Subject: Air shower for one person

Hello,

We fit out cleanrooms and need our own single-person air shower: a walk-through cabin with a door at each end that blows dust off a gowned worker before they go in. We expect to take about 300 a year.

The entry end stands in a partition opening 1240 mm wide and 2110 mm high, on a flat floor. The cabin may be 1100 mm deep, and with the doors shut nothing may stand out more than 300 mm beyond either end. Racks go hard against both sides, so all service must be done from inside or from the ends. It is craned off the truck whole and must weigh under 400 kg. Power, 380 V three-phase with neutral and earth, 50 Hz, comes from above on the clean side, where headroom is 2.4 m.

Inside we need 700 x 700 mm of clear standing room, and a doorway 550 mm wide. Floor and sills must carry a 150 kg person. Air must leave the jets on both sides at 20 m/s or more, even when the filters are due for changing, and be aimable by hand from 550 to 1400 mm above the standing floor, measured at mid-passage. All of it must have passed the final filter. We stock H13 cells of 610 x 610 x 69 mm and G4 panels of 745 x 375 x 21 mm; please use those.

Only one door may open at a time, and neither while it blows, for a time we can set up to a minute. A held door must resist 1000 N at its handle, yet come free in a power cut even with someone pushing on it. Doors open outward to at least 135° and survive a 200 N lean on the edge when fully open. Fingers must be kept from the fan to ISO 13857. Everything inside is wiped daily with 70% isopropanol.

The builder will be an ordinary equipment firm with machining, welding, sheet metal and paint, and suppliers for castings, mouldings, extrusions, spinnings, rubber and electronics.

Regards

## Design

**Where 1240 mm of width goes**

The opening and the standing room fight each other. A fan and filter on each side would be the simplest air path, but a box that holds fan, motor and prefilter needs about 280 mm. Two of them leave 1240 - 560 = 680 mm, less than the 700 asked for before any clearance. A filter laid flat overhead needs its 69 mm plus air space on both faces, and headroom is already short.

So there is one fan box, 280 wide, and one slim box, 140 wide, with an 800 passage between them: 1220 in all. The slim box holds little but nozzles and clean air. A nozzle reaches 83 behind the wall, which leaves about 40 in front of the wall ribs for air to spread. The roof is 140 deep and carries half the air across in a duct about 600 x 83. At 365 m³/h that is 2 m/s, so the duct costs little pressure.

**Twelve jets and the fan they ask for**

The nozzle balls turn about a point 53 behind the wall, 453 from mid-passage. A tilt of 22° moves the jet 453 x tan 22° = 183 mm. Rows 365 apart therefore just meet, and three rows cover 477 to 1573 above the tread. Two columns a side make twelve nozzles. Even at full tilt the spouts stay behind the wall, where no gown catches them.

With 30 mm bores and 24 m/s, the flow is 12 x 707 mm² x 24 m/s = 0.204 m³/s, or 730 m³/h. I estimate the losses at 795 Pa: nozzles 380, final filter 160, fan outlet 150, ducts 50, prefilter 35, guard 20. A 300 mm impeller at 2750 rpm has a tip speed of 43 m/s and should give about 840 Pa. If both filters double their drop, the loss at 24 m/s is 990 Pa, and 990 x (22/24)² = 832 Pa, so the jets settle near 22 m/s. Air power is 0.204 x 840 = 171 W; a bought 750 W external-rotor motor drives the impeller directly and sits inside its eye, which keeps the fan short.

**No way round the filter**

The fan blows into a closed plenum whose front is the filter's seat. The seat leans 8°, so that the plenum narrows upward as air leaves it and the cell leans on its seat while the clamps go on. The cell stands on one ledge; ten clamps hold the other three sides.

The plenum is the one place where unfiltered air stands above the pressure of the clean space round it. Sealing its walls straight to the box would put the critical joint where nobody can see it. Instead it has its own 2 mm floor and is caulked on the bench. Twelve M5 screws draw it on to a one-piece gasket. A 10 mm vent in the deck keeps the room inside that gasket at the fan's suction, so a leak there runs back to the fan.

**Folded boxes in place of a skeleton**

The walls must be airtight sheet anyway, so they also carry the load. Each side box is a ribbed side sheet between two folded posts, closed by foot, deck and cap, mostly in 1.2 mm steel. The posts' edges step back 15 mm as seats for the inner panels, which press on foam and come off into the passage. Boxes that filtered air passes are galvanised under the powder coat, because powder does not reach into ribs and ducts. The tread, the door frames and the leaves' tubes, which shoes and hands wear, are 304.

The tread is 1.5 mm 304 on seven top-hat bearers, 60 wide at 120 pitch, so a shoe always finds a crown. Each sill lies on a channel of 3 mm steel.

**Doors that hold hard and let go at once**

A bolt lock holds well but jams when someone leans on the door, which is just when it must release. A magnet that holds by its face has nothing to jam. Its 1500 N acts 677 mm from the hinge, which is 1015 N m, or about 1650 N at the far end of the handle. The armature's two M5 screws carry 750 N each, about 53 MPa, and a 3 mm bar inside the stile spreads their pull. The armature floats on sponge washers, so that it lies flat on the poles.

Surface closers shut the doors. A floor spring would stand out less, but it would need a pit under a base only 25 mm high. With the door shut the closer's elbow stands 241 mm out, inside the 300 allowed.

Each leaf opens 155° and meets a rubber buffer. A lean on the open leaf ends on that one spot: 200 N at the edge, 691 mm from the hinge, meets the buffer at 166 mm, so 200 x 691/166 = 830 N. Thin tube would dent, so a 3 mm channel backs the mid rail there, and another backs the post behind the buffer.

**Control and isolation**

Two door switches, an infrared sensor and a 24 V board run the interlock; a two-digit keypad sets the time. The stop button inside breaks the feeds of fan contactor and magnets. A lockable main switch on the exit face does the same for the whole cabin. The supply enters through the fan box's cap.

**Making 300 a year**

At this volume sheet is laser cut and folded, with no dies to pay back. Folds therefore share a few radii, and holes between weldments are wide: 8 mm for M5. Round shapes (3600 nozzles a year, inlet ring, impeller shroud) are spun. Door leaves are sawn tube, TIG welded and polished. Motor, filters, closers, hinges, magnets, buffers, glass, lamp and electrical gear are bought.

**Assembly without a fixed gap**

The fan box is screwed to the base, then the tread and both door frames go in. The roof is laid on and bolted to the fan box. The slim box comes last and is drawn 4 mm sideways on slots up to the roof, so both port gaskets are pressed and never dragged. Then the joints are caulked, and fan, plenum, outlet collar, final filter, electrics, panels, head pads, sill wedges and leaves follow. Fan, filters, control gear and panels all enter through the passage, and the leaves from the ends, which also proves the service access.

**Check against the brief**

- Opening 1240 x 2110: met; 1220 wide, and 2106.5 high over the screws that close the lifting points, which leaves only 3.5 for building tolerance and levelling together, so the first cabin must be measured. The supply gland reaches 2125, but on the clean side under 2.4 m.
- Depth 1100 and 300 beyond: met; 1000 and 241.
- Mass under 400 kg: estimated at 300 to 340 kg, to be weighed.
- Craned whole: to be tested; four M10 nuts under the caps take eye bolts.
- Standing room 700 x 700: met; 770 at the stop button, 781 between the inner handles.
- Doorway 550: met; about 648 between the magnet and the heel of the fully open leaf.
- 150 kg on floor and sills: to be tested, with a narrow heel between two bearers as the worst case.
- Jets of 20 m/s: to be tested; 22 expected with loaded filters. The fan's margin when clean is only 45 Pa.
- Reach 550 to 1400: met; 477 to 1573.
- All air filtered: to be tested by a leak scan.
- Stocked filters and service access: met. Both filters come out into the passage. The fan does too, but only after the final filter and the outlet collar.
- Interlock and time: wired, with two digits for up to 99 s; the board's circuit and software aren't in the model yet, and are to be designed and tested.
- 1000 N at the handle: to be tested; the magnet's rated pull allows about 1650, but its screws and rivet nuts in thin sheet must hold too.
- Release under push: to be tested.
- Opening 135°: met; 155°.
- 200 N lean: about 140 MPa in the rail's backing against a yield near 230; to be tested.
- Fan guarding: met; no gap in the guard is over 8 mm, which asks for 20 mm to moving parts, and the nearest, the rotor, lies 32 behind. The fan's outlet is open, and relies on the bolted filter and screwed panel in front of it.
- Isopropanol: 304 and EPDM suit it; the powder coat and the plastics of lamp, keypad, sensor and stop button are to be tested.
- Supply: met; a five-core 380 V cable (three phases, neutral, earth) enters from above at the exit end.

The sill stands 15 above the tread, where a toe could catch, so a rubber wedge 38 long leads up to its rounded edge. The wedges end 70 short of the side walls, so that the lower panels can still be drawn out and lifted over them.

Two weak spots remain. The doorway is only 1795 high, so tall people duck; the buyer must still say whether that will do or the opening can be raised. A forehead could strike the steel edge of the door head on the way out, so a pad of EPDM sponge wraps its inner edge; its 10 mm are taken from a height of 1805. The pads sit on pegs and come off by hand, because the ceiling panel swings down between the heads with only 3 mm to spare at each end. The heads' outer edges stay bare steel, an open hazard on the way in: they need a pad that clears the shut leaf. The jets do not strike feet or tall people's heads directly; these lie outside the 550 to 1400 asked for, but whether they need blowing is a question for the buyer.

design.py (build123d, millimetres) builds the pieces and their assembly, and ends with product, the parts list, where each made piece names the folder of its shop programs. Its other words: bodies: what moves as one, the first standing still; joins: how the copies of a body hold; joints: a tree, each at 0 in the pose drawn; stops: copies that meet at the end of a range; loops: pins that close a linkage; order: each copy with the way it comes from, and how far; show: about six seconds of the product at work; carries: the load of its use; yearly: how many are made in a year; spec: the ratings, loads, sizes and flows of such a product; drives: what moves each axis; tools: tool points with their payload; harnesses: wires and cables with their ends, holds and runs, cut to length. Part 1 of 6:

FILE: design.py
"""Single-person air shower: two side boxes and a roof on a base, two interlocked doors, one fan, twelve nozzles."""

from math import acos, atan2, cos, degrees, hypot, radians, sin, sqrt, tan

from build123d import *


# ---- Cabinet. Side boxes: x runs from the passage wall outward, z from the floor.
PASSAGE, DEPTH, HEIGHT = 800, 1000, 2100
FAN_BOX, SLIM_BOX, ROOF, BASE = 280, 140, 140, 25
WIDTH = SLIM_BOX + PASSAGE + FAN_BOX
FLOOR, CEILING = 75, HEIGHT - ROOF
T, T_FLOOR, T_PLATE, T_BAR = 1.2, 1.5, 2, 3  # sheet thicknesses
SEAM = 0.2  # root gap of welded butts
SEALANT = 0.7  # the width of the silicone in a module joint, in radii of its fold
FIT, SHIM = 1.5, (40, 30)  # the gap beside and above a door frame, packed to suit at each screw
FLANGE = 20  # spot-welded laps
R_LONG = 2.5  # inside radius of the full-height folds
CORNER = T + R_LONG
FRAME_DEPTH = 70
END = DEPTH / 2
POST = END - FRAME_DEPTH  # the shells step back here as panel seats
RECESS, LIP = 15, 400  # depth and edge of the panel seats
LOW_SEAM, HIGH_SEAM = 590, 1610
RAIL, FOOT_SEAT, CAP_SEAT = 60, 70, 30  # heights of the cross seats
DECK = LOW_SEAM - RAIL / 2
BAY_FLOOR, BAY_ROOF, BAY_DEPTH = HIGH_SEAM + RAIL / 2, 2015, 205  # control bay
RIB_CROWN, RIB_DEPTH, RIB_Y, RIB_Z, RIB_LENGTH = 40, 15, 170, 1330, 1470
CHANNEL_Y, END_CHANNEL_Y, BEARERS, BEARER_PITCH, HAT_CROWN, BRIM = (-145, 145), (-435, 435), 7, 120, 60, 15
LEVELLER, LEVELLER_HEIGHT, LEVELLER_PAD, LEVELLER_KEY, LEVELLER_INSET = 10, 55, (36, 8), 5, 45  # set from inside the side boxes
PAD_HOLE, CORNER_PLATE, LOCK_WASHER = 40, (60, 50), 2
WELD_NUT, WELD_NUT_COLLAR, WELD_NUT_HOLE = (17, 8), (12.4, 1.15), 12.6  # DIN 929 M10, which its collar centres in the plate
CHANNEL_LENGTH, BEARER_LENGTH, TREAD_GAP = WIDTH - 10, PASSAGE - 20, 2
SILL_BEARER, SILL_BEARER_Y = (700, 45), 474.5
DRAW_UP = 4  # the slim box slides so far on its slots, up to the roof
LIFT, LIFT_INSET, LIFT_WASHER = 10, (34, 29), (10.5, 20, 1)  # seats for eye bolts DIN 580 M10, shut by screws in use
PORT, PORT_Y, PORT_Z = (60, 260), 150, 2055  # air ports into the roof duct
DUCT_WIDTH, PORT_CORNER, GASKET_SIZE, PORT_GASKET, PORT_GAP, ROOF_SPACER = 600, 8, (84, 760), 6, 4, 16
ROOF_BOLTS = [(y, z) for y in (-360, 360) for z in (2035, 2075)]
BASE_SCREW_Y, BASE_SCREW_X = (-350, 0, 350), {FAN_BOX: (45, 250), SLIM_BOX: (45, 110)}
POST_Y = END - FRAME_DEPTH / 2
ENTRY_WIRE_Z, EXIT_WIRE_Z, ROOF_WIRE_Z, GROMMET_HOLE, GROMMET_BORE = 1660, 1930, 1990, 16, 8.5
MAIN_SWITCH_AT, MAIN_SWITCH, MAIN_ENTRIES, MAIN_POLES = (60, 1790), (56, 60, 62), 52, ("L1", "L2", "L3", "N", "PE")  # on the exit face
BEZEL_SCREWS, SPINDLE_HOLE = [(x, y) for x in (-24, 24) for y in (-24, 24)], 12
SUPPLY_AT, FAN_CABLE_AT, SENSOR_CABLE_AT = (MAIN_SWITCH_AT[0], END - T - MAIN_ENTRIES), (180, 450), (40, 465)
EARTH_AT = [(150, 410), (110, 350)]
CABLE_RAIL, CABLE_RAIL_Z, RAIL_TIES, TIE_SLOT, TIE_SLOT_PITCH = (920, 65), 1110, 7, (8, 4), 10
CONDUIT, CONDUIT_WALL, CONDUIT_LENGTH, CONDUIT_THREAD = 20, 3, HEIGHT - BAY_ROOF - 2 * T, 12
CONDUIT_BORE = CONDUIT - 2 * CONDUIT_WALL
CONDUIT_TAP, CONDUIT_DRILL, CONDUIT_MOUTH, ROOF_WIRE_HOLE = 16, (14.5, 16), 16.5, 28  # M16 x 1.5 to EN 60423

# ---- Holes and seats of standard parts, by thread
CLEAR = {2.9: 3.2, 3: 3.2, 4: 4.5, 5: 5.5, 6: 6.6}  # ISO 273
WIDE = {4.2: 5, 5: 6, 6: 7, 10: 12}  # where folds and welds add their scatter
FLOAT, PANEL_SLOT = {5: 8, 6: 9}, (7, 5)  # where weldments meet: holes under wide washers, and slots for M4
CORE = {2.9: 2.3, 3: 2.5, 4.2: 3.3, 6: 5}  # for taps and tapping screws
CLINCH_NUTS = {4: (5.4, 7.9, 2), 5: (6.4, 8.7, 2), 6: (8.7, 11, 4)}  # shank, body, height
RIVET_NUTS = {3: (5, 9), 5: (7, 12)}  # shank, length as set
SERRATED = (6.4, 11, 0.7)  # DIN 6798 A, M6
WIDE_WASHER, CONTACT_WASHER = (5.3, 15, 2), (6.1, 18, 1.4)  # DIN 7349 M5; NF E 25-511 L, M6
STANDOFFS, GLAND_HOLES, RIVET_HOLE = {3: 4.2, 4: 7.1}, {12: 12.2, 16: 16.2}, 4.2
SUNK_HEAD = 2.24  # in diameters, ISO 10642
SLIDE_PLAY, PIN_PLAY, END_PLAY = 0.1, 0.06, 0.05
CUT_CORNER = 5  # of blanks and cut-outs

# ---- Inner panels: x across, y up, z into the passage.
PANEL_GAP, JAMB_GAP, PANEL_DEPTH = 2, 3, 11.5
PANEL_WIDTH = 2 * (POST - JAMB_GAP)
LOWER, MIDDLE, UPPER = (FLOOR + 1, LOW_SEAM), (LOW_SEAM, HIGH_SEAM), (HIGH_SEAM, CEILING - 1)
SCREW_Y, SCREW_Z = 414, {LOWER: (120, 545), MIDDLE: (625, 920, 1280, 1575), UPPER: (1645, 1925)}
WALL_SCREWS = [(s * SCREW_Y, z) for heights in SCREW_Z.values() for z in heights for s in (-1, 1)]
STIFFENER, NOZZLE_STIFFENERS, BLANK_STIFFENERS, CEILING_STIFFENERS = (780, 30), (-472, -190, 190, 472), (-135, 135), (-150, 150)
CEILING_SCREWS = [(x, s * SCREW_Y) for s in (-1, 1) for x in (-300, 0, 300)]
SEAL, UPRIGHT_SEAL, CROSS_SEAL, SEAL_Y = 5, 10, 20, 423.5  # foam strips
CROSS_SEAL_Z = (FLOOR + CROSS_SEAL / 2, LOW_SEAM, HIGH_SEAM, 1948.5)
GRILLE_SLOT, GRILLE_PITCH, GRILLE_COUNT = (50, 6), (58, 16), (12, 21)
PREFILTER, PREFILTER_STUDS = (745, 375, 21), (250, 202)  # G4 panel
PREFILTER_RAIL, PREFILTER_FOOT, PREFILTER_LIP, PREFILTER_STOP = 720, 10, 14, 120
SENSOR, SENSOR_Z = (48, 62, 7), 495
SENSOR_THREAD, SENSOR_HOLE, SENSOR_BACK, INDICATOR_BACK, LAMP_HOLE, LAMP_BUSH = 30, 30.5, 50, 48, 16, 6
LAMP, LAMP_HEIGHT, LAMP_CORNER = 175, 20, 4
LAMP_BASE, LAMP_WALL, LAMP_SCREWS, LAMP_WELL = 12, 2, [(-60, 0), (60, 0)], 10
LAMP_CATCH, LAMP_CATCH_Z = (30, 0.5), (1.5, 3.5)  # a bead inside each wall of the diffuser
INDICATOR_X, INDICATOR_Z, INDICATOR = (100, 176), 1886, 31
PILOT_HOLE = 22.3  # IEC 60947-5-1

# ---- Nozzles: z into the passage, from the panel's face.
NOZZLE_SPOTS = [(x, y) for x in (-225, 225) for y in (-365, 0, 365)]
RIM_R, DISH_R, DISH_FLOOR_R, DISH_DEPTH, THROAT_R = 80, 68, 41, 34, 33
T_NOZZLE, NOZZLE_HOLE, NOZZLE_STUD_R = 0.8, 139, 75
NOZZLE_STUD, STUD_FLANGE, NOZZLE_WASHER = (3, 8), (4.5, 1), (3.2, 7, 0.5)  # ISO 13918 PT, whose flange is 0.7 to 1.4 high
PANEL_STUD_HOLE, RETAINER_STUD_HOLE = 5.5, 5  # both pass the flange, so that the rim lies flat on the wall
BALL_R, BALL_DEPTH, SPOUT_ROOT_R, SPOUT_NECK, SPOUT_TIP, JET = 38, 53, 22, 42, 46, 30
BALL_MOUTH_R, NOZZLE_TILT, SPUN_R, RETAINER_R, RETAINER_CONE = 23.5, 22, 3, 2, (69, 36.3)
LINER_R, LINER_CORD, LINER_DEPTH, RETAINER_DEPTH = 35.5, 5, 70.8, 73.2  # ball and retainer squeeze the sponge ring by a third

# ---- Doors: x toward the lock, y inward from the outer face, z from mid height.
# The exit door is the entry door turned over. A member lies along z, with x inward from its outer edge.
FRAME_HEIGHT, DOOR_Z = CEILING - BASE, (CEILING + BASE) / 2
FRAME_FACE, REBATE, STOP = 50, 44, 15
TRIM_LENGTH = PASSAGE - 2 * (FRAME_FACE + STOP + 5)  # of head pads and sill wedges, between the jambs
HEAD_PAD, PAD_ENDS, PAD_PEG, PAD_PEGS = 10, (30, 48), 8, [(47, FRAME_DEPTH, z) for z in (-280, 0, 280)]
SILL_WEDGE = (38, 1)  # its length and its blunt toe
STRAP, JAMB_STRAPS, HEAD_STRAPS = (FRAME_DEPTH - 2 * T - SEAM, 30), (-750, -250, 250, 750), (-250, 250)
LEAF_WIDTH, LEAF_HEIGHT, LEAF = 688, 1830, 40
STILE, MID_RAIL, TUBE_R, HINGE_GAP = 50, 100, 2, 7
HINGE_X, HINGE_Y = FRAME_FACE + HINGE_GAP / 2 - PASSAGE / 2, -7
LEAF_X = HINGE_X + HINGE_GAP / 2 + LEAF_WIDTH / 2
HINGE_Z, HINGE_HOLES, HINGE_SCREW_Y = (-650, 0, 650), (-36, 0, 36), 20
HINGE_LENGTH, HINGE_FLAP, KNUCKLE, HINGE_PIN, HINGE_PLATE = 100, 38, 13, 7, (25, 110)
STILE_BAR = HINGE_Z[-1] - HINGE_Z[0] + HINGE_PLATE[1]
OPEN = 117
LIGHT = (LEAF_WIDTH - 2 * STILE, (LEAF_HEIGHT - MID_RAIL) / 2 - STILE)  # each of a leaf's two openings
LIGHT_Z = (MID_RAIL + LIGHT[1]) / 2
BEAD, BEAD_DEPTH, BEAD_WALL, BEAD_R = 8, 15, 0.8, 1
GLASS, CHANNEL_BACK, T_INFILL = 5, 2, 1
PANE = (LIGHT[0] - 2 * CHANNEL_BACK, LIGHT[1] - 2 * CHANNEL_BACK)
LONG_BEAD_SCREWS, SHORT_BEAD_SCREWS = (-300, 0, 300), (-180, 180)
STILE_BEAD_HOLES = [(STILE, BEAD_DEPTH / 2, s * LIGHT_Z + z) for s in (-1, 1) for z in LONG_BEAD_SCREWS]
RAIL_BEAD_HOLES = [(STILE, BEAD_DEPTH / 2, z) for z in SHORT_BEAD_SCREWS]
STILE_HINGE_HOLES = [(0, HINGE_SCREW_Y, z + h) for z in HINGE_Z for h in HINGE_HOLES]
CHANNEL_LIP = [(0, LEAF / 2 - BEAD_DEPTH), (BEAD, LEAF / 2 - BEAD_DEPTH), (BEAD, GLASS / 2), (CHANNEL_BACK, GLASS / 2)]
CHANNEL = [(x, -y) for x, y in CHANNEL_LIP] + CHANNEL_LIP[::-1]
SEAL_FOOT, SEAL_HEEL, SEAL_LIP, SEAL_WALL = 8.5, 3.5, (12, 6.5), 0.8  # the door folds the lip with 2 N a metre
SEAL_GAP, DOOR_SEAL_X = REBATE - LEAF, FRAME_FACE + R_LONG
HEEL_HEIGHT = SEAL_GAP / 2  # the shut door stays clear of the heel, so that it always lands on its magnet
DOOR_SEAL = [(0, 0), (0, -HEEL_HEIGHT), (SEAL_HEEL, -HEEL_HEIGHT), (SEAL_LIP[0], -SEAL_LIP[1]), (SEAL_LIP[0], SEAL_WALL - SEAL_LIP[1]),
             (SEAL_HEEL, SEAL_WALL - HEEL_HEIGHT), (SEAL_HEEL, -SEAL_WALL), (SEAL_FOOT, -SEAL_WALL), (SEAL_FOOT, 0)]
WIPER_FOOT, WIPER_ROOT, WIPER_TIP = 11, (9.5, 2.6), (5, 6)  # on the hinge side the lip leans the way that the leaf's heel sweeps
HINGE_SEAL = [(0, 0), (0, -SEAL_WALL), (WIPER_ROOT[0], -SEAL_WALL), (WIPER_ROOT[0], -WIPER_ROOT[1]), (WIPER_TIP[0], SEAL_WALL - WIPER_TIP[1]),
              (WIPER_TIP[0], -WIPER_TIP[1]), (WIPER_FOOT, -WIPER_ROOT[1]), (WIPER_FOOT, 0)]
JAMB_SEAL, HEAD_SEAL = FRAME_HEIGHT - 2 * DOOR_SEAL_X, PASSAGE - 2 * DOOR_SEAL_X
HANDLE_X, HANDLE_SPAN, HANDLE_REACH, HANDLE_BEND, HANDLE_TUBE = 125, 280, 60, 30, 19
HANDLE_WALL, HANDLE_POST, HANDLE_PLUG = 2.5, 16, 14
HANDLE_BORE = HANDLE_TUBE - 2 * HANDLE_WALL
PLUG_D, POST_D, POST_BORE, END_CHAMFER = HANDLE_BORE - 0.1, HANDLE_BORE - 0.3, CLEAR[6], 0.5
POST_LENGTH, POST_GROOVE, POST_NECK = LEAF - T + HANDLE_POST, 3.2, 11
HANDLE_HOLES = [HANDLE_X + s * HANDLE_SPAN / 2 for s in (-1, 1)]
SET_SCREWS = [(s * HANDLE_SPAN / 2, HANDLE_POST / 2, -HANDLE_TUBE / 2) for s in (-1, 1)]
LOCK, LOCK_INSET, LOCK_PLAY, LOCK_EDGE = (25, 21, 200), 8, 0.3, 2  # the holding magnet, let into the stop at mid height
LOCK_X, POLE_Y = FRAME_FACE + STOP - LOCK_INSET + LOCK[0] / 2, FRAME_DEPTH - LOCK[1]
LOCK_EARS, LOCK_SCREWS = (4, 16, 244), [(FRAME_FACE + STOP, 57, z) for z in (-112, 112)]
LOCK_PLATE, LOCK_PLATE_X, LOCK_RIM = (30, 280), 38, 1
ARMATURE, ARMATURE_PAD, ARMATURE_FACE = (192, 21), 1, POLE_Y - LEAF
ARMATURE_X, ARMATURE_SCREWS = LOCK_X + LOCK_RIM + LEAF_X + (LEAF_WIDTH - PASSAGE) / 2, (-52, 52)
SHOULDER, SHOULDER_HEAD, SHOULDER_THREAD, SHOULDER_PLAY, SPONGE = (8, 5.5), (12, 2.5), 10, 0.6, 2  # the armature's screws and their washers
ARMATURE_HOLES = [(ARMATURE_X, LEAF, z) for z in ARMATURE_SCREWS]
SWITCH_NOTCH, SWITCH_MAGNET, MAGNET_SEAT = (10, 16, 34), 10, (0, 10, 0)
SWITCH_FLANGE, SWITCH_SCREWS = (2, 12, 60), [(FRAME_FACE, 11, z) for z in (-24, 24)]
PINION_X, PINION_OFF, ARM, FOREARM = 150, 22, 215, 215
CLOSER_Z, ARM_Z, SHOE_Z = DOOR_Z + (LEAF_HEIGHT - STILE) / 2, 1920, CEILING - FRAME_FACE / 2
SHOE_X, SHOE_OFF, SHOE_SCREWS = -136, 18, (-22, 22)
CLOSER_FOOT, CLOSER_BARREL = (148, 10, 38), (116, 38)
CLOSER_SCREWS = [(x, z) for x in (-66, 66) for z in (-9.5, 9.5)]  # 132 x 19
SWING, STOP_BACKING = 155, (SLIM_BOX - T - CORNER - SEAM, 40, 22)  # the mid rail meets a rubber buffer on the slim box, over a channel inside it
BUFFER, BUFFER_R, BUFFER_ROSE, BUFFER_STEM, BUFFER_SOCKET, BUFFER_STUD = 85, 15, (38, 5), (22, 62), 7, 12
BUFFER_X = ((BUFFER_R - BUFFER - HINGE_Y) * cos(radians(SWING)) + BUFFER_R + HINGE_Y) / sin(radians(SWING)) - HINGE_X - PASSAGE / 2
RAIL_BACKING, PLUG_WELD, SCREW_RELIEF = (160, MID_RAIL - 2 * (T + SEAM), 28), 8, 12  # the channel inside the mid rail, where the buffer meets it
RAIL_BACKING_Z = 2 * T - LIGHT[0] / 2
PLUG_WELDS = [RAIL_BACKING_Z + z for z in (15, 85, 145)]

# ---- Fan: z from the scroll's back wall toward the inlet, y up. Its blade tips run at 43 m/s, and give about 840 Pa at 730 m3/h.
# Twelve jets of 24 m/s take 795 Pa (prefilter 35, guard 20, outlet 150, HEPA filter 160, ducts 50, nozzles 380);
# with both filters loaded to twice their drop, the jets keep 22 m/s. All of it
FAN_AT = (230, 25, 350)
SCROLL, SCROLL_RIM = 100, 10
SCROLL_TOP, SCROLL_BACK, SCROLL_BOTTOM, OUTLET = 185, 210, 235, (130, 260)
TONGUE, SCROLL_RADII = 70, (10, 170, 195, 220, 245)
OUTLET_SEAL, OUTLET_GAP, OUTLET_RIM, OUTLET_PLAY = 18, 13, 12, 1
PLENUM_Z = DECK + T + PORT_GAP + T_PLATE  # the top of the plenum's floor, which lies on a gasket like the roof's
COLLAR, COLLAR_HOLES = (202, 132), [(x, y) for x in (-91, 91) for y in (-40, 40)]
OUTLET_SIZE = (OUTLET[1] - OUTLET[0], SCROLL)
OUTLET_Y = PLENUM_Z - OUTLET_GAP - T_PLATE - FAN_AT[2]
OUTLET_AT = (FAN_AT[0] - SCROLL / 2, FAN_AT[1] - sum(OUTLET) / 2)  # on the deck
COLLAR_SCREWS = [(OUTLET_AT[0] + y, OUTLET_AT[1] + x) for x, y in COLLAR_HOLES]
STOOL_TOP, MOUNT, MOUNT_X, MOUNT_Y = 80, 20, (135, 225), (-275, 275)
CRADLE, CRADLE_LIP, SPIDER_HUB, BELL_R, INLET_LAP = (150, 600), 16, 120, 15, 6
IMPELLER_R, EYE_R, BLADES, BLADE_WIDTH, DISC_Z, T_BLADE = 150, 102, 12, 32, 14, 1.5
BLADE_R, BLADE_ARC, BLADE_CENTRE = 340, (10, 23), 245  # backward-curved about a centre off the axis: 23 degrees at the inlet, 40 at the tip
TAB, TAB_PLAY, DISC_TABS, SHROUD_TABS = 8, 0.2, (3, 10), (6.5,)  # a blade's tabs, in degrees from its tip; they place it, and centre the shroud
TAB_SLOT = (TAB + T_BLADE, T_BLADE + TAB_PLAY)
SHROUD_Z, SHROUD_NECK = DISC_Z + T_PLATE + BLADE_WIDTH, 14
INLET_HOLE, INLET_BOLT_R, INLET_R, INLET_GAP = 310, 170, 182, 2
ROTOR, ROTOR_LENGTH, STATOR_LENGTH, MOTOR_BOLT_R, MOTOR_SPIGOT = 138, 84, 35, 45, 30
SPIDER_Z, SPIDER_ARM, T_SPIDER, MOTOR_ELBOW = DISC_Z + T_PLATE + ROTOR_LENGTH + STATOR_LENGTH, 40, 4, (-12, 0, 16)
INLET_Z, INLET_THROAT = SCROLL + T_PLATE + T, EYE_R - INLET_GAP - T
INLET_DEPTH = INLET_Z - SHROUD_Z - SHROUD_NECK + INLET_LAP
SPIDER_KNEE, GUARD_WIRE, GUARD_PITCH, GUARD_HOOPS, HOOP_PITCH, GUARD_COIL = 148, 3, 7, 3, 9.2, (68, 22)  # the coil's first radius and its half turns
GUARD_RADII, HOOP_R = [GUARD_COIL[0] + k * GUARD_PITCH / 2 for k in range(GUARD_COIL[1])], SPIDER_KNEE - GUARD_WIRE / 2
GUARD_START = (GUARD_RADII[0] - GUARD_PITCH / 4, 0, 0)

# ---- Plenum and HEPA filter. All of it
HEPA, HEPA_DEPTH, HEPA_FRAME, HEPA_SEAL, HEPA_GAP = 610, 69, 20, 8, 5.5
TILT, PLATE_FOOT_X, FILTER_UP = 8, 105, 530
PLENUM_WIDTH, PLENUM_HEIGHT, PLENUM_FOOT, BACK_FOOT, PLENUM_CAULK, FOOT_CAULK = 700, 890, 26, 18, 4, (6, 10)
RIB_CLEAR, PLENUM_RIB, PLENUM_RIB_Y, PLENUM_RIB_Z, DECK_VENT = 10, (730, 25), 115, 445, 10
PLENUM_BACK = FAN_BOX - T - RIB_DEPTH - RIB_CLEAR
PLENUM_EAR, STAY_Z = (40, 22), PLENUM_HEIGHT + FLANGE + PLENUM_CAULK + 10  # two ears hold its top off the wall ribs
PLATE_SCREWS = [(91, y) for y in (-280, -140, 0, 140, 280)]
PLENUM_SCREWS = [(x, y) for x in (100, 235) for y in (-364, 364)]
BACK_SCREWS = [(235, y) for y in (-290, 0, 290)]  # inside, driven through the filter's opening
DECK_SCREWS, GASKET_WINDOW = PLATE_SCREWS + PLENUM_SCREWS + BACK_SCREWS, ((109, 246), (-346, 346))
CHEEK_RIVETS, TOP_RIVETS, RIVET_EDGE = (-480, -280, -80, 120, 320), (-300, 0, 300), 11
CLAMP_X, CLAMP_PITCH, CLAMP_ROWS, CLAMP_WIDTH, CLAMP_FOOT, CLAMP_WEB = 324, 170, {0: 4, 180: 4, 90: 2}, 40, 19, 3
LEDGE, FILTER_PLAY, CHEEK_RELIEF = (600, 50), 0.4, 5
HEPA_PLEATS, PREFILTER_PLEATS, PLEAT, PREFILTER_FRAME, GASKET_INSET = 30, 20, 4, 15, 2

# ---- Electrics, on the gear plate and the control panel. All of it
GEAR_PLATE, GEAR_Z = (700, 270), 1785
GEAR_SCREWS = [(x, y) for x in (-338, 338) for y in (-70, 70)]
DIN_RAIL_AT, DIN_RAIL, DIN_SCREWS = (-145, 22), 350, (-165, 165)  # EN 60715, 35 x 7.5
RAIL_GEAR = {  # place on the rail, width, height, depth, and the terminals above and below, from the left
    "Terminal strip": (-120, 54, 50, 42, "U V W PE1 PE L1 L2 L3 N", "U V W PE1 PE L1 L2 L3 N"),
    "Main breaker": (-45, 72, 82, 70, "L1 L2 L3 N", "L1 L2 L3 N"),
    "Contactor": (20, 45, 76, 82, "L1 L2 L3 13 14 A1 A2", "T1 T2 T3 21 22"),
    "Control breaker": (67, 18, 82, 70, "L N", "L N"),
    "Power supply": (115, 52, 90, 55, "V- V-2 V+2 V+", "L N"),
}
END_CLAMP, END_CLAMP_X = (8, 46, 34), (-151, 145)
OVERLOAD, OVERLOAD_TERMINALS = (45, 46, 76), "T1 T2 T3 95 96"
ENTRY_DROP = 12  # a wire entry lies so far under its housing's shoulder
WIRE_DUCT, WIRE_DUCT_AT, WIRE_DUCT_SCREWS = (350, 25, 40), [(-137.5, -120), (-62.5, 120)], (-150, 150)
DUCT_SLOT, DUCT_PITCH, DUCT_WALL, DUCT_CATCH = 6, 12.5, 1.5, (35, 36.5)  # DIN 43659
TIE_MOUNT, TIE_BRIDGE, TIE_Y, TIE_PITCH = 20, 4.5, 120, 145
MAINS_CABLE, THIN_CABLE, CABLE_PAIR = 8.8, 4.3, 8.4
EARTH_WASHER, LUG_WASHER, LUG = 0.6, 1, 0.8
GEAR_NUTS = [(DIN_RAIL_AT[0] + u, DIN_RAIL_AT[1]) for u in DIN_SCREWS] + [(x + u, y) for x, y in WIRE_DUCT_AT for u in WIRE_DUCT_SCREWS]
BOARD, BOARD_X, T_BOARD, BOARD_CORNER = (160, 110), 150, 1.6, 2
BOARD_HOLES = [(x, y) for x in (-75, 0, 75) for y in (-50, 50)]
SOCKETS = {  # on the control board: reference, x, y, and the turn from facing down
    "supply": ("J1", -58, 49, 180), "coil": ("J2", -74, -30, 270), "exit": ("J3", -20, 49, 180), "lamp": ("J4", 18, 49, 180), "sensor": ("J5", 40, 49, 180),
    "indicators": ("J6", 74, 25, 90), "entry": ("J7", 74, -25, 90), "stop": ("J8", 16, -46, 0), "keypad": ("J9", -20, -46, 0),
}
PINS = {
    "supply": ("24V_IN", "GND"), "coil": ("COIL_FEED", "RUNNING", "GND", "COIL"), "lamp": ("+24V", "LAMP"), "sensor": ("+24V", "GND", "SENSOR"),
    "entry": ("LOCK_FEED", "ENTRY_LOCK", "ENTRY_DOOR", "GND"), "exit": ("LOCK_FEED", "EXIT_LOCK", "EXIT_DOOR", "GND"),
    "indicators": ("+24V", "BLOWING", "+24V", "GND"), "stop": ("+24V", "COIL_FEED", "+24V", "LOCK_FEED"),
    "keypad": ("+5V", "GND", "DATA", "CLOCK", "LATCH", "KEYS", "SPEAKER_P", "SPEAKER_N"),
}
KEYPAD, KEYPAD_Y, OVERLAY, T_OVERLAY, KEY_HOLE = (110, 70), -70, (140, 100), 0.25, 16
BOARD_STANDOFF, KEYPAD_STANDOFF, KEYPAD_SPACER = 10, 8, 1.8
KEYPAD_OFF = KEYPAD_STANDOFF + KEYPAD_SPACER  # the keys, 9.5 high, end 0.3 under the overlay
KEYPAD_HOLES = [(x, y) for x in (-50, 50) for y in (-30, 30)]
KEYPAD_SOCKET, SPEAKER_SOCKET = (30, -5), (-38, -5)
KEYS, DISPLAY_Y, DISPLAY = [(x, -18) for x in (-36, -12, 12, 36)], 14, (27, 21)
STOP_AT, STOP_TRAVEL, STOP_BACK = (140, -90), 5, 55
STOP_PITCH, INDICATOR_PITCH = 4.5, 8  # of their terminals
SOUND_HOLE, SOUND_PITCH, SOUND_ROWS = 3.5, 7, 5
SPEAKER_AT, SPEAKER_TAGS, EARTH_TAB_AT, EARTH_TAB = (-140, -70), (24, 0, -11), (-300, -40), 12

# ---- Bought units: diameters before heights
FLAP_FACE, KNUCKLES, PIN_HEAD = HINGE_GAP / 2 - T_BAR, 5, (12, 3)
PINION, PINION_BOSS, PINION_CAP, CLOSER_WEB, VALVE, VALVE_PITCH = 14, (28, 44), 19, (110, 32), (7, 2), 14
ARM_BAR, ARM_EYE, ARM_BOLT, ELBOW, ELBOW_PIN, ELBOW_CAP = (18, 8), 24, (10, 4), (18, 14), 8, (13, 7)
SLEEVE, ROD, ROD_EYE, SHOE, SHOE_PIN = (12, 120), 8, (16, 10), (62, 22), 6
MAGNET_LENGTH, MAGNET_FLANGE = 15, (13, 0.8)
BEZEL, BEZEL_TAP, KNOB, GRIP, PADLOCK = (64, 8), 10, (50, 6), (14, 22), 8
SPINDLE, SPINDLE_COLLAR, SPINDLE_LUG = (8, 15), (14, 4), (4, 12)
ROTOR_BORE, ROTOR_FLOOR, ROTOR_SHAFT, MOTOR_TAP = 108, 14, (17, 90), 12
STATOR, STACK, BEARING_TUBE, MOTOR_GAP, CABLE_OUTLET = 130, 97, 40, 1, 16
MOUNT_D, MOUNT_THREAD = 25, 10
PILOT_THREAD, PILOT_NECK, PILOT_ENTRY, ENTRY_DEPTH = 22, 16, 3, 8
INDICATOR_LENS, INDICATOR_RIM, SENSOR_WINDOW, SENSOR_WINDOW_Y = (27, 14), 7, (36, 11, 2), -21.5
INDICATOR_BODY, SENSOR_NECK, SENSOR_BODY = 19, 14, (26, 40)
STOP_LABEL, STOP_COLLAR, STOP_BODY, MUSHROOM, STOP_STEM, STOP_CATCH = (60, 1), (30, 12), 20, (40, 30), (12, 5), (16, 8)
SPEAKER_SECTION = [(0, -20), (14, -20), (14, -11), (28.5, -3), (28.5, 0), (24, 0), (7, -7), (0, -5)]
DIN_WIDTH, DIN_CROWN, DIN_HEIGHT, T_DIN = 35, 27, 7.5, 1  # EN 60715
HOUSING_FOOT, WIRE_ENTRY, SCREW_INSET = 5, 4, 6


# ======== Shapes that many pieces share

def bent(points, t=T, radii=None):
    """Section of a folded sheet. The metal lies left of the line; each inside radius is t, or is taken from radii."""
    line = [Vector(p) for p in points]
    ways = [(b - a).normalized() for a, b in zip(line, line[1:])]
    lefts = [Vector(-w.Y, w.X) for w in ways]
    other = [p + (a + b) * (t / (1 + a.dot(b))) for p, a, b in zip(line, lefts[:1] + lefts, lefts + lefts[-1:])]
    with BuildSketch() as section:
        Polygon(*line, *reversed(other), align=None)
        for k, r in enumerate(radii or [t] * (len(line) - 2), 1):
            inner, outer = (other[k], line[k]) if ways[k - 1].cross(ways[k]).Z > 0 else (line[k], other[k])
            fillet(section.vertices().sort_by_distance(inner)[0], r)
            fillet(section.vertices().sort_by_distance(outer)[0], r + t)
    return section.sketch


def trough(width, height, t=T):
    return bent([(-width / 2, height), (-width / 2, 0), (width / 2, 0), (width / 2, height)], t)


def hat(crown, height, t=T):
    half = crown / 2 - t
    return bent([(-crown / 2 - BRIM, 0), (-half, 0), (-half, height - t), (half, height - t), (half, 0), (crown / 2 + BRIM, 0)], t)


def about(size, centre=0):
    return centre - size / 2, centre + size / 2


def block(xs, ys, zs, mode=Mode.ADD):
    """A box between two x, two y and two z, on the part that is being built."""
    with Locations((min(xs), min(ys), min(zs))):
        Box(*(abs(b - a) for a, b in (xs, ys, zs)), align=Align.MIN, mode=mode)


def boss(d, z0, z1, mode=Mode.ADD):
    with Locations((0, 0, (z0 + z1) / 2)):
        Cylinder(d / 2, abs(z1 - z0), mode=mode)


def aim(point, way):
    """The place at a point whose z looks that way."""
    return Plane(origin=point, z_dir=way).location


def holes(d, way, points, depth=4):
    with Locations(*(aim(p, way) for p in points)):
        Hole(d / 2, depth)


def slots(length, width, points, turn=0):
    """Slots through a sheet that lies on z = 0."""
    with BuildSketch(mode=Mode.PRIVATE) as shape:
        with Locations(*points):
            SlotOverall(length, width, turn)
    extrude(shape.sketch, T, both=True, mode=Mode.SUBTRACT)


def countersink(d, depth):
    CounterSinkHole(CLEAR[d] / 2, SUNK_HEAD * d / 2, depth, 90)


def ring(radius, count, start=0):
    return [(radius * cos(radians(start + 360 * k / count)), radius * sin(radians(start + 360 * k / count))) for k in range(count)]


def poles(width, count):
    return [width * ((k + 0.5) / count - 0.5) for k in range(count)]


def hexagon(flats, z=0):
    with BuildSketch(Plane.XY.offset(z)) as shape:
        RegularPolygon(flats / 2, 6, major_radius=False)
    return shape.sketch


X, Y, Z = Vector(1, 0, 0), Vector(0, 1, 0), Vector(0, 0, 1)
OVER = Rot(180, 0, 0)


def pan(length, width, depth=PANEL_DEPTH, t=T):
    """A sheet with its face at z = 0 and four edges folded down, corner to corner."""
    with BuildPart() as part:
        for plane, a, b in ((Plane.XZ, length / 2, width / 2), (Plane.YZ, width / 2, length / 2)):
            extrude(plane * bent([(a, -depth), (a, 0), (-a, 0), (-a, -depth)], t), b - 2 * t, both=True)
        a, b = length / 2 - t, width / 2 - t
        for s in (-1, 1):
            block((s * a, s * (a + t)), (SEAM - b, b - SEAM), (-depth, -2 * t))
            block((SEAM - a, a - SEAM), (s * b, s * (b + t)), (-depth, -2 * t))
    return part.part


def hat_bar(length, crown, height, t=T):
    """A top-hat section along x, its brims on z = 0."""
    with BuildPart() as part:
        extrude(Plane.YZ * hat(crown, height, t), length / 2, both=True)
    return part.part


def angle_bar(length, height, t=T):
    """An angle along x, with its foot on z = 0 and its heel on the axis."""
    with BuildPart() as part:
        extrude(Plane.YZ * bent([(-FLANGE, 0), (0, 0), (0, height)], t), length / 2, both=True)
    return part.part


def strip(width, thickness, length):
    with BuildPart() as part:
        Box(width, thickness, length)
    return part.part


# ======== Base

BASE_X = (FAN_BOX - SLIM_BOX) / 2
LEVELLER_X = about(WIDTH - 2 * LEVELLER_INSET)
LEVELLER_SPOTS = [(x, y) for x in LEVELLER_X for y in END_CHANNEL_Y]


def base_screws(width):
    return [(x, y) for x in BASE_SCREW_X[width] for y in BASE_SCREW_Y]


def make_base_pan():
    with BuildPart() as part:
        add(pan(WIDTH, DEPTH, BASE, T_FLOOR))
        holes(CORE[4.2], Z, [(s * (PASSAGE / 2 + x) - BASE_X, y) for s, width in ((1, FAN_BOX), (-1, SLIM_BOX)) for x, y in base_screws(width)])
        holes(WIDE[LEVELLER], Z, LEVELLER_SPOTS)
    return part.part


def make_base_channel():
    return hat_bar(CHANNEL_LENGTH, HAT_CROWN, BASE - T_FLOOR, T_FLOOR)


def make_end_channel():
    """Lies under a door, and houses two levelling feet."""
    with BuildPart() as part:
        add(make_base_channel())
        holes(PAD_HOLE, Z, [(x, 0, BASE - T_FLOOR) for x in LEVELLER_X])
    return part.part


def make_corner_plate():
    """Spreads the thrust of a levelling foot under the base pan, or the pull of an eye bolt under a cap."""
    with BuildPart() as part:
        with BuildSketch():
            RectangleRounded(*CORNER_PLATE, CUT_CORNER)
        extrude(amount=T_BAR)
        Hole(WELD_NUT_HOLE / 2)
    return part.part


def make_levelling_foot():
    across, high = LEVELLER_PAD
    with BuildPart() as part:
        boss(across, 0, high)
        chamfer(part.edges().sort_by(Axis.Z)[-1], high / 2)
        boss(LEVELLER, high, LEVELLER_HEIGHT)
        chamfer(part.edges().sort_by(Axis.Z)[-1], END_CHAMFER)
        extrude(hexagon(LEVELLER_KEY, LEVELLER_HEIGHT), -LEVELLER_KEY, mode=Mode.SUBTRACT)
    return part.part


def make_tread_bearer():
    return hat_bar(BEARER_LENGTH, HAT_CROWN, FLOOR - BASE - T_FLOOR, T_FLOOR)


def make_sill_bearer():
    """A channel along x that carries the sill's ledge; its back is z = 0."""
    length, width = SILL_BEARER
    with BuildPart() as part:
        extrude(Plane.YZ * trough(width, FRAME_FACE - T, T_BAR), length / 2, both=True)
    return part.part


WELL = (PASSAGE + 2 * RECESS, 2 * POST)  # between the panel seats and the sills


def make_tread():
    return pan(*(size - 2 * TREAD_GAP for size in WELL), FLOOR - BASE, T_FLOOR)


def make_tread_sealant():
    """All round the tread, so that neither dust nor mop water gets under it."""
    with BuildPart() as part:
        with BuildSketch():
            RectangleRounded(*WELL, R_LONG)
            Rectangle(*(size - 2 * (TREAD_GAP + T_FLOOR) for size in WELL), mode=Mode.SUBTRACT)
        extrude(amount=-T_PLATE)
        add(make_tread(), mode=Mode.SUBTRACT)
    return part.part


# ======== Side boxes and roof. What the filtered air passes is galvanised under its powder coat, which doesn't reach into ducts and ribs.
# Stitch welds get zinc primer. The butts of control bay and roof duct are caulked from their open side; these beads aren't drawn

def box_end(width, hand):
    """From a panel seat round one end of a box to its outer wall; hand is the sign of y."""
    return [(x, hand * y) for x, y in ((RECESS, LIP), (RECESS, POST), (0, POST), (0, END), (width, END))][::-hand]


def post(width, hand):
    with BuildPart() as part:
        extrude(Plane.XY.offset(BASE) * bent(box_end(width, hand), T, [R_LONG] * 3), HEIGHT - BASE)
        block((0, RECESS + T), (0, hand * (POST + CORNER)), (CEILING - SEAM, HEIGHT), Mode.SUBTRACT)
        holes(STANDOFFS[4], X, [(RECESS, y, z) for y, z in WALL_SCREWS if hand * y > 0])
        holes(FLOAT[5], X, [(0, hand * POST_Y, DOOR_Z + z) for z in JAMB_STRAPS])
    return part.part


def make_fan_front_post():
    with BuildPart() as part:
        add(post(FAN_BOX, -1))
        holes(PILOT_HOLE, Y, [(x, -END, INDICATOR_Z) for x in INDICATOR_X])
        holes(GROMMET_HOLE, X, [(0, -POST_Y, z) for z in (ENTRY_WIRE_Z, ROOF_WIRE_Z)])
    return part.part


def make_fan_rear_post():
    with BuildPart() as part:
        add(post(FAN_BOX, 1))
        holes(PILOT_HOLE, Y, [(x, END, INDICATOR_Z) for x in INDICATOR_X])
        holes(GROMMET_HOLE, X, [(0, POST_Y, EXIT_WIRE_Z)])
        for d, spots in ((SPINDLE_HOLE, [(0, 0)]), (CLEAR[4], BEZEL_SCREWS)):
            holes(d, Y, [(MAIN_SWITCH_AT[0] + x, END, MAIN_SWITCH_AT[1] + z) for x, z in spots])
    return part.part


def slim_post(hand):
    with BuildPart() as part:
        add(post(SLIM_BOX, hand))
        holes(WIDE[6], Y, [(BUFFER_X, hand * END, DOOR_Z)])
    return part.part


def make_slim_front_post():
    with BuildPart() as part:
        add(slim_post(1))
        holes(GLAND_HOLES[12], X, [(0, POST_Y, ROOF_WIRE_Z)])
    return part.part


def make_slim_rear_post():
    return slim_post(-1)


def make_stop_backing():
    """Spans a slim post's face behind the door's buffer. Its flanges run on behind the side sheet's lap, and are welded to that sheet."""
    length, width, height = STOP_BACKING
    with BuildPart() as part:
        extrude(Plane.YZ.offset(CORNER + SEAM) * trough(width, height, T_BAR), length)
        block((SLIM_BOX - FLANGE - T, SLIM_BOX), about(width), (0, 2 * T_BAR), Mode.SUBTRACT)
        holes(CLINCH_NUTS[6][0], Z, [(BUFFER_X, 0)])
    return part.part


def make_side_sheet():
    """The outer wall of a side box, with its face at x = 0; its laps lie behind the posts."""
    line = [(-FLANGE, T - END), (0, T - END), (0, END - T), (-FLANGE, END - T)]
    with BuildPart() as part:
        extrude(Plane.XY.offset(BASE) * bent(line, T, [R_LONG] * 2), HEIGHT - BASE)
    return part.part


def bulkhead(width):
    """A floor inside a box, with laps turned up against the outer wall and both ends."""
    with BuildPart() as part:
        extrude(Plane.YZ.offset(CORNER) * trough(DEPTH - 2 * T, FLANGE), width - FLANGE - SEAM - CORNER)
        extrude(Plane.XZ * bent([(width / 2, 0), (width - T, 0), (width - T, FLANGE)]), END - T - CORNER, both=True)
        block((width / 2, width - CORNER), (3 * T - END, END - 3 * T), (0, T))
    return part.part


def tray(width, seat):
    """A bulkhead that is notched round the panel seats, and turned up between them as a cross seat."""
    with BuildPart() as part:
        add(bulkhead(width))
        block((0, RECESS + 2 * T), (-POST - T - SEAM, POST + T + SEAM), (0, T), Mode.SUBTRACT)
        for s in (-1, 1):
            block((T + SEAM, CORNER), (s * (POST + CORNER), s * (END - CORNER)), (0, T))
        extrude(Plane.XZ * bent([(RECESS, seat), (RECESS, 0), (width / 2, 0)]), LIP - SEAM, both=True)
    return part.part


def leveller_studs(width):
    return [(width - LEVELLER_INSET, y) for y in END_CHANNEL_Y]


def make_fan_foot():
    with BuildPart() as part:
        add(tray(FAN_BOX, FOOT_SEAT))
        holes(WIDE[4.2], Z, base_screws(FAN_BOX))
        holes(WIDE[LEVELLER], Z, leveller_studs(FAN_BOX))
    return part.part


def make_slim_foot():
    with BuildPart() as part:
        add(tray(SLIM_BOX, FOOT_SEAT))
        for d, spots in ((WIDE[4.2], base_screws(SLIM_BOX)), (WIDE[LEVELLER], leveller_studs(SLIM_BOX))):
            slots(d + 2 * DRAW_UP, d, spots)
    return part.part


OUTLET_HOLE = [about(size + 2 * (OUTLET_RIM + OUTLET_PLAY), centre) for size, centre in zip(OUTLET_SIZE[::-1], OUTLET_AT)]


def make_fan_deck():
    """A vent keeps the room under the plenum's floor at the fan's suction, so that any leak there runs back to the fan."""
    with BuildPart() as part:
        add(tray(FAN_BOX, RAIL))
        block(*OUTLET_HOLE, (0, T), Mode.SUBTRACT)
        holes(CLINCH_NUTS[5][0], Z, DECK_SCREWS)
        holes(DECK_VENT, Z, [(OUTLET_AT[0], -OUTLET_AT[1])])
        holes(GLAND_HOLES[16], Z, [FAN_CABLE_AT])
    return part.part


def make_slim_deck():
    with BuildPart() as part:
        add(tray(SLIM_BOX, RAIL))
        holes(GLAND_HOLES[12], Z, [SENSOR_CABLE_AT])
    return part.part


def ports():
    """The two air ports; x is up, from the ceiling."""
    with BuildSketch() as shape:
        with Locations((PORT_Z - CEILING, -PORT_Y), (PORT_Z - CEILING, PORT_Y)):
            RectangleRounded(*PORT, PORT_CORNER)
    return shape.sketch


ACROSS_ROOF = Plane(origin=(0, 0, 0), x_dir=Z, z_dir=-X)


def lift_spots(width):
    return [(width - LIFT_INSET[0], s * (END - LIFT_INSET[1])) for s in (-1, 1)]


def cap(width):
    """The lid of a side box, folded down as the face that meets the roof; z = 0 at the ceiling."""
    with BuildPart() as part:
        add(Pos(0, 0, ROOF) * OVER * bulkhead(width))
        extrude(Plane.XZ * bent([(width / 2, ROOF), (0, ROOF), (0, 0), (RECESS, 0), (RECESS, -CAP_SEAT)]), POST + CORNER - SEAM, both=True)
        for s in (-1, 1):
            block((RECESS - T, RECESS + T), (s * (LIP - SEAM), s * END), (-CAP_SEAT, T), Mode.SUBTRACT)
            block((T + SEAM, CORNER), (s * (POST + CORNER), s * (END - CORNER)), (ROOF - T, ROOF))
        holes(WIDE[LIFT], Z, [(x, y, ROOF) for x, y in lift_spots(width)])
        extrude(ACROSS_ROOF * ports(), T, both=True, mode=Mode.SUBTRACT)
        holes(CLINCH_NUTS[6][0], X, [(0, y, z - CEILING) for y, z in ROOF_BOLTS])
    return part.part


def make_fan_cap():
    with BuildPart() as part:
        add(cap(FAN_BOX))
        holes(CONDUIT_MOUTH, Z, [(*SUPPLY_AT, ROOF)])
    return part.part


def make_slim_cap():
    return cap(SLIM_BOX)


def make_wall_rib():
    """In the fan box, a nut in its crown takes the plenum's ear."""
    with BuildPart() as part:
        add(hat_bar(RIB_LENGTH, RIB_CROWN, RIB_DEPTH))
        holes(CLINCH_NUTS[5][0], Z, [(PLENUM_Z + STAY_Z - RIB_Z, 0, RIB_DEPTH)])
    return part.part


def make_seam_rail():
    with BuildPart() as part:
        extrude(Plane.XZ * bent([(FLANGE, RAIL / 2), (0, RAIL / 2), (0, -RAIL / 2), (FLANGE, -RAIL / 2)]), LIP, both=True)
    return part.part


RAIL_BRIDGES = [(x, 0, END - T - FAN_CABLE_AT[1]) for x in poles(RAIL_TIES * TIE_PITCH, RAIL_TIES)]


def make_cable_rail():
    """Carries the motor's cable straight from gland to gland; each tie passes round a bridge between two slots."""
    with BuildPart() as part:
        add(angle_bar(*CABLE_RAIL))
        with BuildSketch(Plane.XZ):
            with Locations(*((x, z) for x, _, z in RAIL_BRIDGES)), GridLocations(0, TIE_SLOT_PITCH, 1, 2):
                SlotOverall(*TIE_SLOT)
        extrude(amount=T, mode=Mode.SUBTRACT)
    return part.part


def make_control_bay():
    """Shuts the electrics off from the clean air that rises behind it; z = 0 on its floor."""
    high, half = BAY_ROOF - BAY_FLOOR, END - T - SEAM
    with BuildPart() as part:
        extrude(Plane.XZ * bent([(CORNER, high), (BAY_DEPTH, high), (BAY_DEPTH, 0), (CORNER, 0)]), half, both=True)
        block((T + SEAM, CORNER), (CORNER - END, END - CORNER), (high, high + T))
        for s in (-1, 1):
            block((T + SEAM, CORNER), (s * (POST + CORNER), s * (END - CORNER)), (-T, 0))
        block((0, RECESS + 2 * T), (-POST - T - SEAM, POST + T + SEAM), (-T, 0), Mode.SUBTRACT)
        extrude(Plane.XZ * bent([(BAY_DEPTH / 2, 0), (RECESS, 0), (RECESS, -RAIL)]), LIP - SEAM, both=True)
        holes(STANDOFFS[4], X, [(BAY_DEPTH, x, GEAR_Z + y - BAY_FLOOR) for x, y in GEAR_SCREWS])
        holes(GLAND_HOLES[16], Z, [FAN_CABLE_AT])
        holes(CONDUIT_BORE, Z, [(*SUPPLY_AT, high)])
        holes(5, Z, EARTH_AT)
    return part.part


def make_supply_conduit():
    with BuildPart() as part:
        boss(CONDUIT, 0, CONDUIT_LENGTH)
        Hole(CONDUIT_BORE / 2)
        boss(CONDUIT_DRILL[0], CONDUIT_LENGTH - CONDUIT_DRILL[1], CONDUIT_LENGTH, Mode.SUBTRACT)
        boss(CONDUIT_TAP, CONDUIT_LENGTH - CONDUIT_THREAD, CONDUIT_LENGTH, Mode.SUBTRACT)
    return part.part


def make_fan_stool():
    with BuildPart() as part:
        add(hat_bar(CRADLE[0], HAT_CROWN, STOOL_TOP - BASE - T, T_FLOOR))
        holes(CLINCH_NUTS[6][0], Z, [(x - sum(MOUNT_X) / 2, 0, STOOL_TOP - BASE - T) for x in MOUNT_X])
    return part.part


def make_roof_shell():
    with BuildPart() as part:
        extrude(ACROSS_ROOF * bent(box_end(ROOF, -1) + box_end(ROOF, 1)), PASSAGE / 2, both=True)
        holes(STANDOFFS[4], Z, [(x, y, RECESS) for x, y in CEILING_SCREWS])
        holes(FLOAT[5], Z, [(x, s * POST_Y) for s in (-1, 1) for x in HEAD_STRAPS])
    return part.part


def make_roof_end():
    with BuildPart() as part:
        add(tray(ROOF, FLANGE))
        extrude(ports(), T, mode=Mode.SUBTRACT)
        holes(FLOAT[6], Z, [(z - CEILING, y) for y, z in ROOF_BOLTS])
        holes(ROOF_WIRE_HOLE, Z, [(ROOF_WIRE_Z - CEILING, s * POST_Y) for s in (-1, 1)])
    return part.part

def make_roof_duct():
    """Carries clean air across the roof; its brims lie on z = 0."""
    half = PASSAGE / 2 - PORT_GAP - T - SEAM
    with BuildPart() as part:
        add(hat_bar(2 * half, DUCT_WIDTH, HEIGHT - T - BAY_ROOF))
        for s in (-1, 1):
            block((s * half, s * (half - FLANGE)), (-END, END), (0, 2 * T), Mode.SUBTRACT)
    return part.part


def make_port_gasket():
    with BuildPart() as part:
        with BuildSketch():
            with Locations((PORT_Z - CEILING, 0)):
                RectangleRounded(*GASKET_SIZE, CUT_CORNER)
            add(ports(), mode=Mode.SUBTRACT)
        extrude(amount=PORT_GASKET)
        holes(ROOF_SPACER, Z, [(z - CEILING, y) for y, z in ROOF_BOLTS], PORT_GASKET)
    return part.part


def make_upright_seal():
    return strip(SEAL, UPRIGHT_SEAL, CROSS_SEAL_Z[-1] - CROSS_SEAL_Z[0] + CROSS_SEAL)


def make_cross_seal():
    return strip(SEAL, CROSS_SEAL, 2 * SEAL_Y - UPRIGHT_SEAL)


def make_ceiling_seal():
    return strip(SEAL, UPRIGHT_SEAL, PASSAGE)


def make_roof_seal():
    return strip(PORT_GASKET, CROSS_SEAL, 2 * SEAL_Y - UPRIGHT_SEAL)


def groove(radius, depth, gap=0):
    """The section that sealant fills between a sheet's edge at x = -gap and the fold beside it; y runs inward from their face."""
    with BuildSketch() as section:
        with Locations((-gap, 0)):
            Rectangle(gap + SEALANT * radius, depth, align=Align.MIN)
        with Locations((radius, radius)):
            Circle(radius, mode=Mode.SUBTRACT)
    return section.sketch


def frame_sealant(foot):
    """Up both sides of a door frame, and across its head."""
    with BuildPart() as part:
        extrude(Plane(origin=(0, 0, CEILING), x_dir=Z, z_dir=-X) * groove(2 * T, T, FIT), -PASSAGE / 2)
        extrude(Pos(PASSAGE / 2, 0, foot) * groove(CORNER, T, FIT), CEILING - foot)
        mirror(about=Plane.YZ)
    return part.part


def make_passage_sealant():
    return frame_sealant(FLOOR)


def make_face_sealant():
    """Round a door frame, and on up both ends of the roof."""
    with BuildPart() as part:
        extrude(Pos(PASSAGE / 2, 0, CEILING) * groove(CORNER, T), ROOF)
        mirror(about=Plane.YZ)
        add(frame_sealant(BASE))
    return part.part


def rim_sealant(width):
    """Shuts the laps and corner reliefs round a cap or a deck."""
    with BuildPart() as part:
        with BuildSketch():
            with Locations((width / 2, 0)):
                RectangleRounded(width - 2 * T, DEPTH - 2 * T, R_LONG)
            with Locations((width, 0)):
                Rectangle(2 * FLANGE, DEPTH, mode=Mode.SUBTRACT)
            with Locations((width - FLANGE, 0)):
                RectangleRounded(2 * (FLANGE - T), DEPTH - 4 * T, R_LONG)
            Rectangle(2 * (width - CORNER), DEPTH - 2 * CORNER, mode=Mode.SUBTRACT)
        extrude(amount=T)
        add(bulkhead(width), mode=Mode.SUBTRACT)
    return part.part


def make_fan_rim_sealant():
    return rim_sealant(FAN_BOX)


def make_slim_rim_sealant():
    return rim_sealant(SLIM_BOX)


def make_roof_sealant():
    with BuildPart() as part:
        extrude(Plane(origin=(0, 0, 0), x_dir=X, z_dir=Y) * groove(2 * T, T), POST, both=True)
    return part.part


def make_base_sealant():
    """All round the base, under the boxes and the sills."""
    with BuildPart() as part:
        for out, reach, length in ((X, WIDTH, DEPTH), (Y, DEPTH, WIDTH), (-X, WIDTH, DEPTH), (-Y, DEPTH, WIDTH)):
            extrude(Plane(origin=out * reach / 2, x_dir=-Z, z_dir=Z.cross(out)) * groove(2 * T_FLOOR, T), length / 2, both=True)
    return part.part


# ======== Inner panels

def middle(span):
    return sum(span) / 2


def panel(span):
    with BuildPart() as part:
        add(pan(PANEL_WIDTH, span[1] - span[0] - PANEL_GAP))
        slots(*PANEL_SLOT, [(s * SCREW_Y, z - middle(span)) for z in SCREW_Z[span] for s in (-1, 1)])
    return part.part


def make_blank_panel():
    return panel(UPPER)


def make_control_panel():
    with BuildPart() as part:
        add(panel(UPPER))
        with BuildSketch():
            with Locations((0, KEYPAD_Y + DISPLAY_Y)):
                RectangleRounded(*DISPLAY, 1)
            with Locations(SPEAKER_AT), GridLocations(SOUND_PITCH, SOUND_PITCH, SOUND_ROWS, SOUND_ROWS):
                Circle(SOUND_HOLE / 2)
        extrude(amount=-T, mode=Mode.SUBTRACT)
        holes(KEY_HOLE, Z, [(x, KEYPAD_Y + y) for x, y in KEYS])
        holes(STANDOFFS[3], Z, [(x, KEYPAD_Y + y) for x, y in KEYPAD_HOLES])
        holes(PILOT_HOLE, Z, [STOP_AT])
    return part.part


def make_nozzle_panel():
    with BuildPart() as part:
        add(panel(MIDDLE))
        holes(NOZZLE_HOLE, Z, NOZZLE_SPOTS)
        holes(PANEL_STUD_HOLE, Z, [(x + u, y + v) for x, y in NOZZLE_SPOTS for u, v in NOZZLE_HOLES])
    return part.part


def make_panel_rib():
    return angle_bar(*STIFFENER)


def make_sensor_panel():
    with BuildPart() as part:
        add(panel(LOWER))
        holes(SENSOR_HOLE, Z, [(0, SENSOR_Z - middle(LOWER))])
    return part.part


def make_grille_panel():
    with BuildPart() as part:
        add(panel(LOWER))
        with BuildSketch():
            with GridLocations(*GRILLE_PITCH, *GRILLE_COUNT):
                SlotOverall(*GRILLE_SLOT)
        add(Compound([Solid.extrude(slot, (0, 0, -T)) for slot in part.pending_faces]), mode=Mode.SUBTRACT)
        holes(4, Z, [(a * PREFILTER_STUDS[0], b * PREFILTER_STUDS[1]) for a in (-1, 1) for b in (-1, 1)])
    return part.part


def make_prefilter_rail():
    """A Z that holds the prefilter's long edge against the grille; origin between its studs, on the grille's back."""
    web, deep = PREFILTER[1] / 2 + T - PREFILTER_STUDS[1], PREFILTER[2]
    with BuildPart() as part:
        extrude(Plane.YZ * bent([(PREFILTER_FOOT, 0), (web, 0), (web, -deep), (web - PREFILTER_LIP, -deep)]), PREFILTER_RAIL / 2, both=True)
        holes(CLEAR[4], Z, [(s * PREFILTER_STUDS[0], 0) for s in (-1, 1)])
    return part.part


def make_prefilter_stop():
    return angle_bar(PREFILTER_STOP, PREFILTER[2])


def make_ceiling_panel():
    with BuildPart() as part:
        add(pan(PASSAGE - 2 * PANEL_GAP, PANEL_WIDTH))
        slots(*PANEL_SLOT, CEILING_SCREWS, 90)
        holes(CLINCH_NUTS[4][0], Z, LAMP_SCREWS)
        holes(LAMP_HOLE, Z, [(0, 0)])
    return part.part


# ======== Nozzles

NOZZLE_HOLES = ring(NOZZLE_STUD_R, 3, 90)


def spun(points, t, radii):
    with BuildPart() as part:
        revolve(Plane.XZ * bent(points, t, radii), Axis.Z)
    return part.part
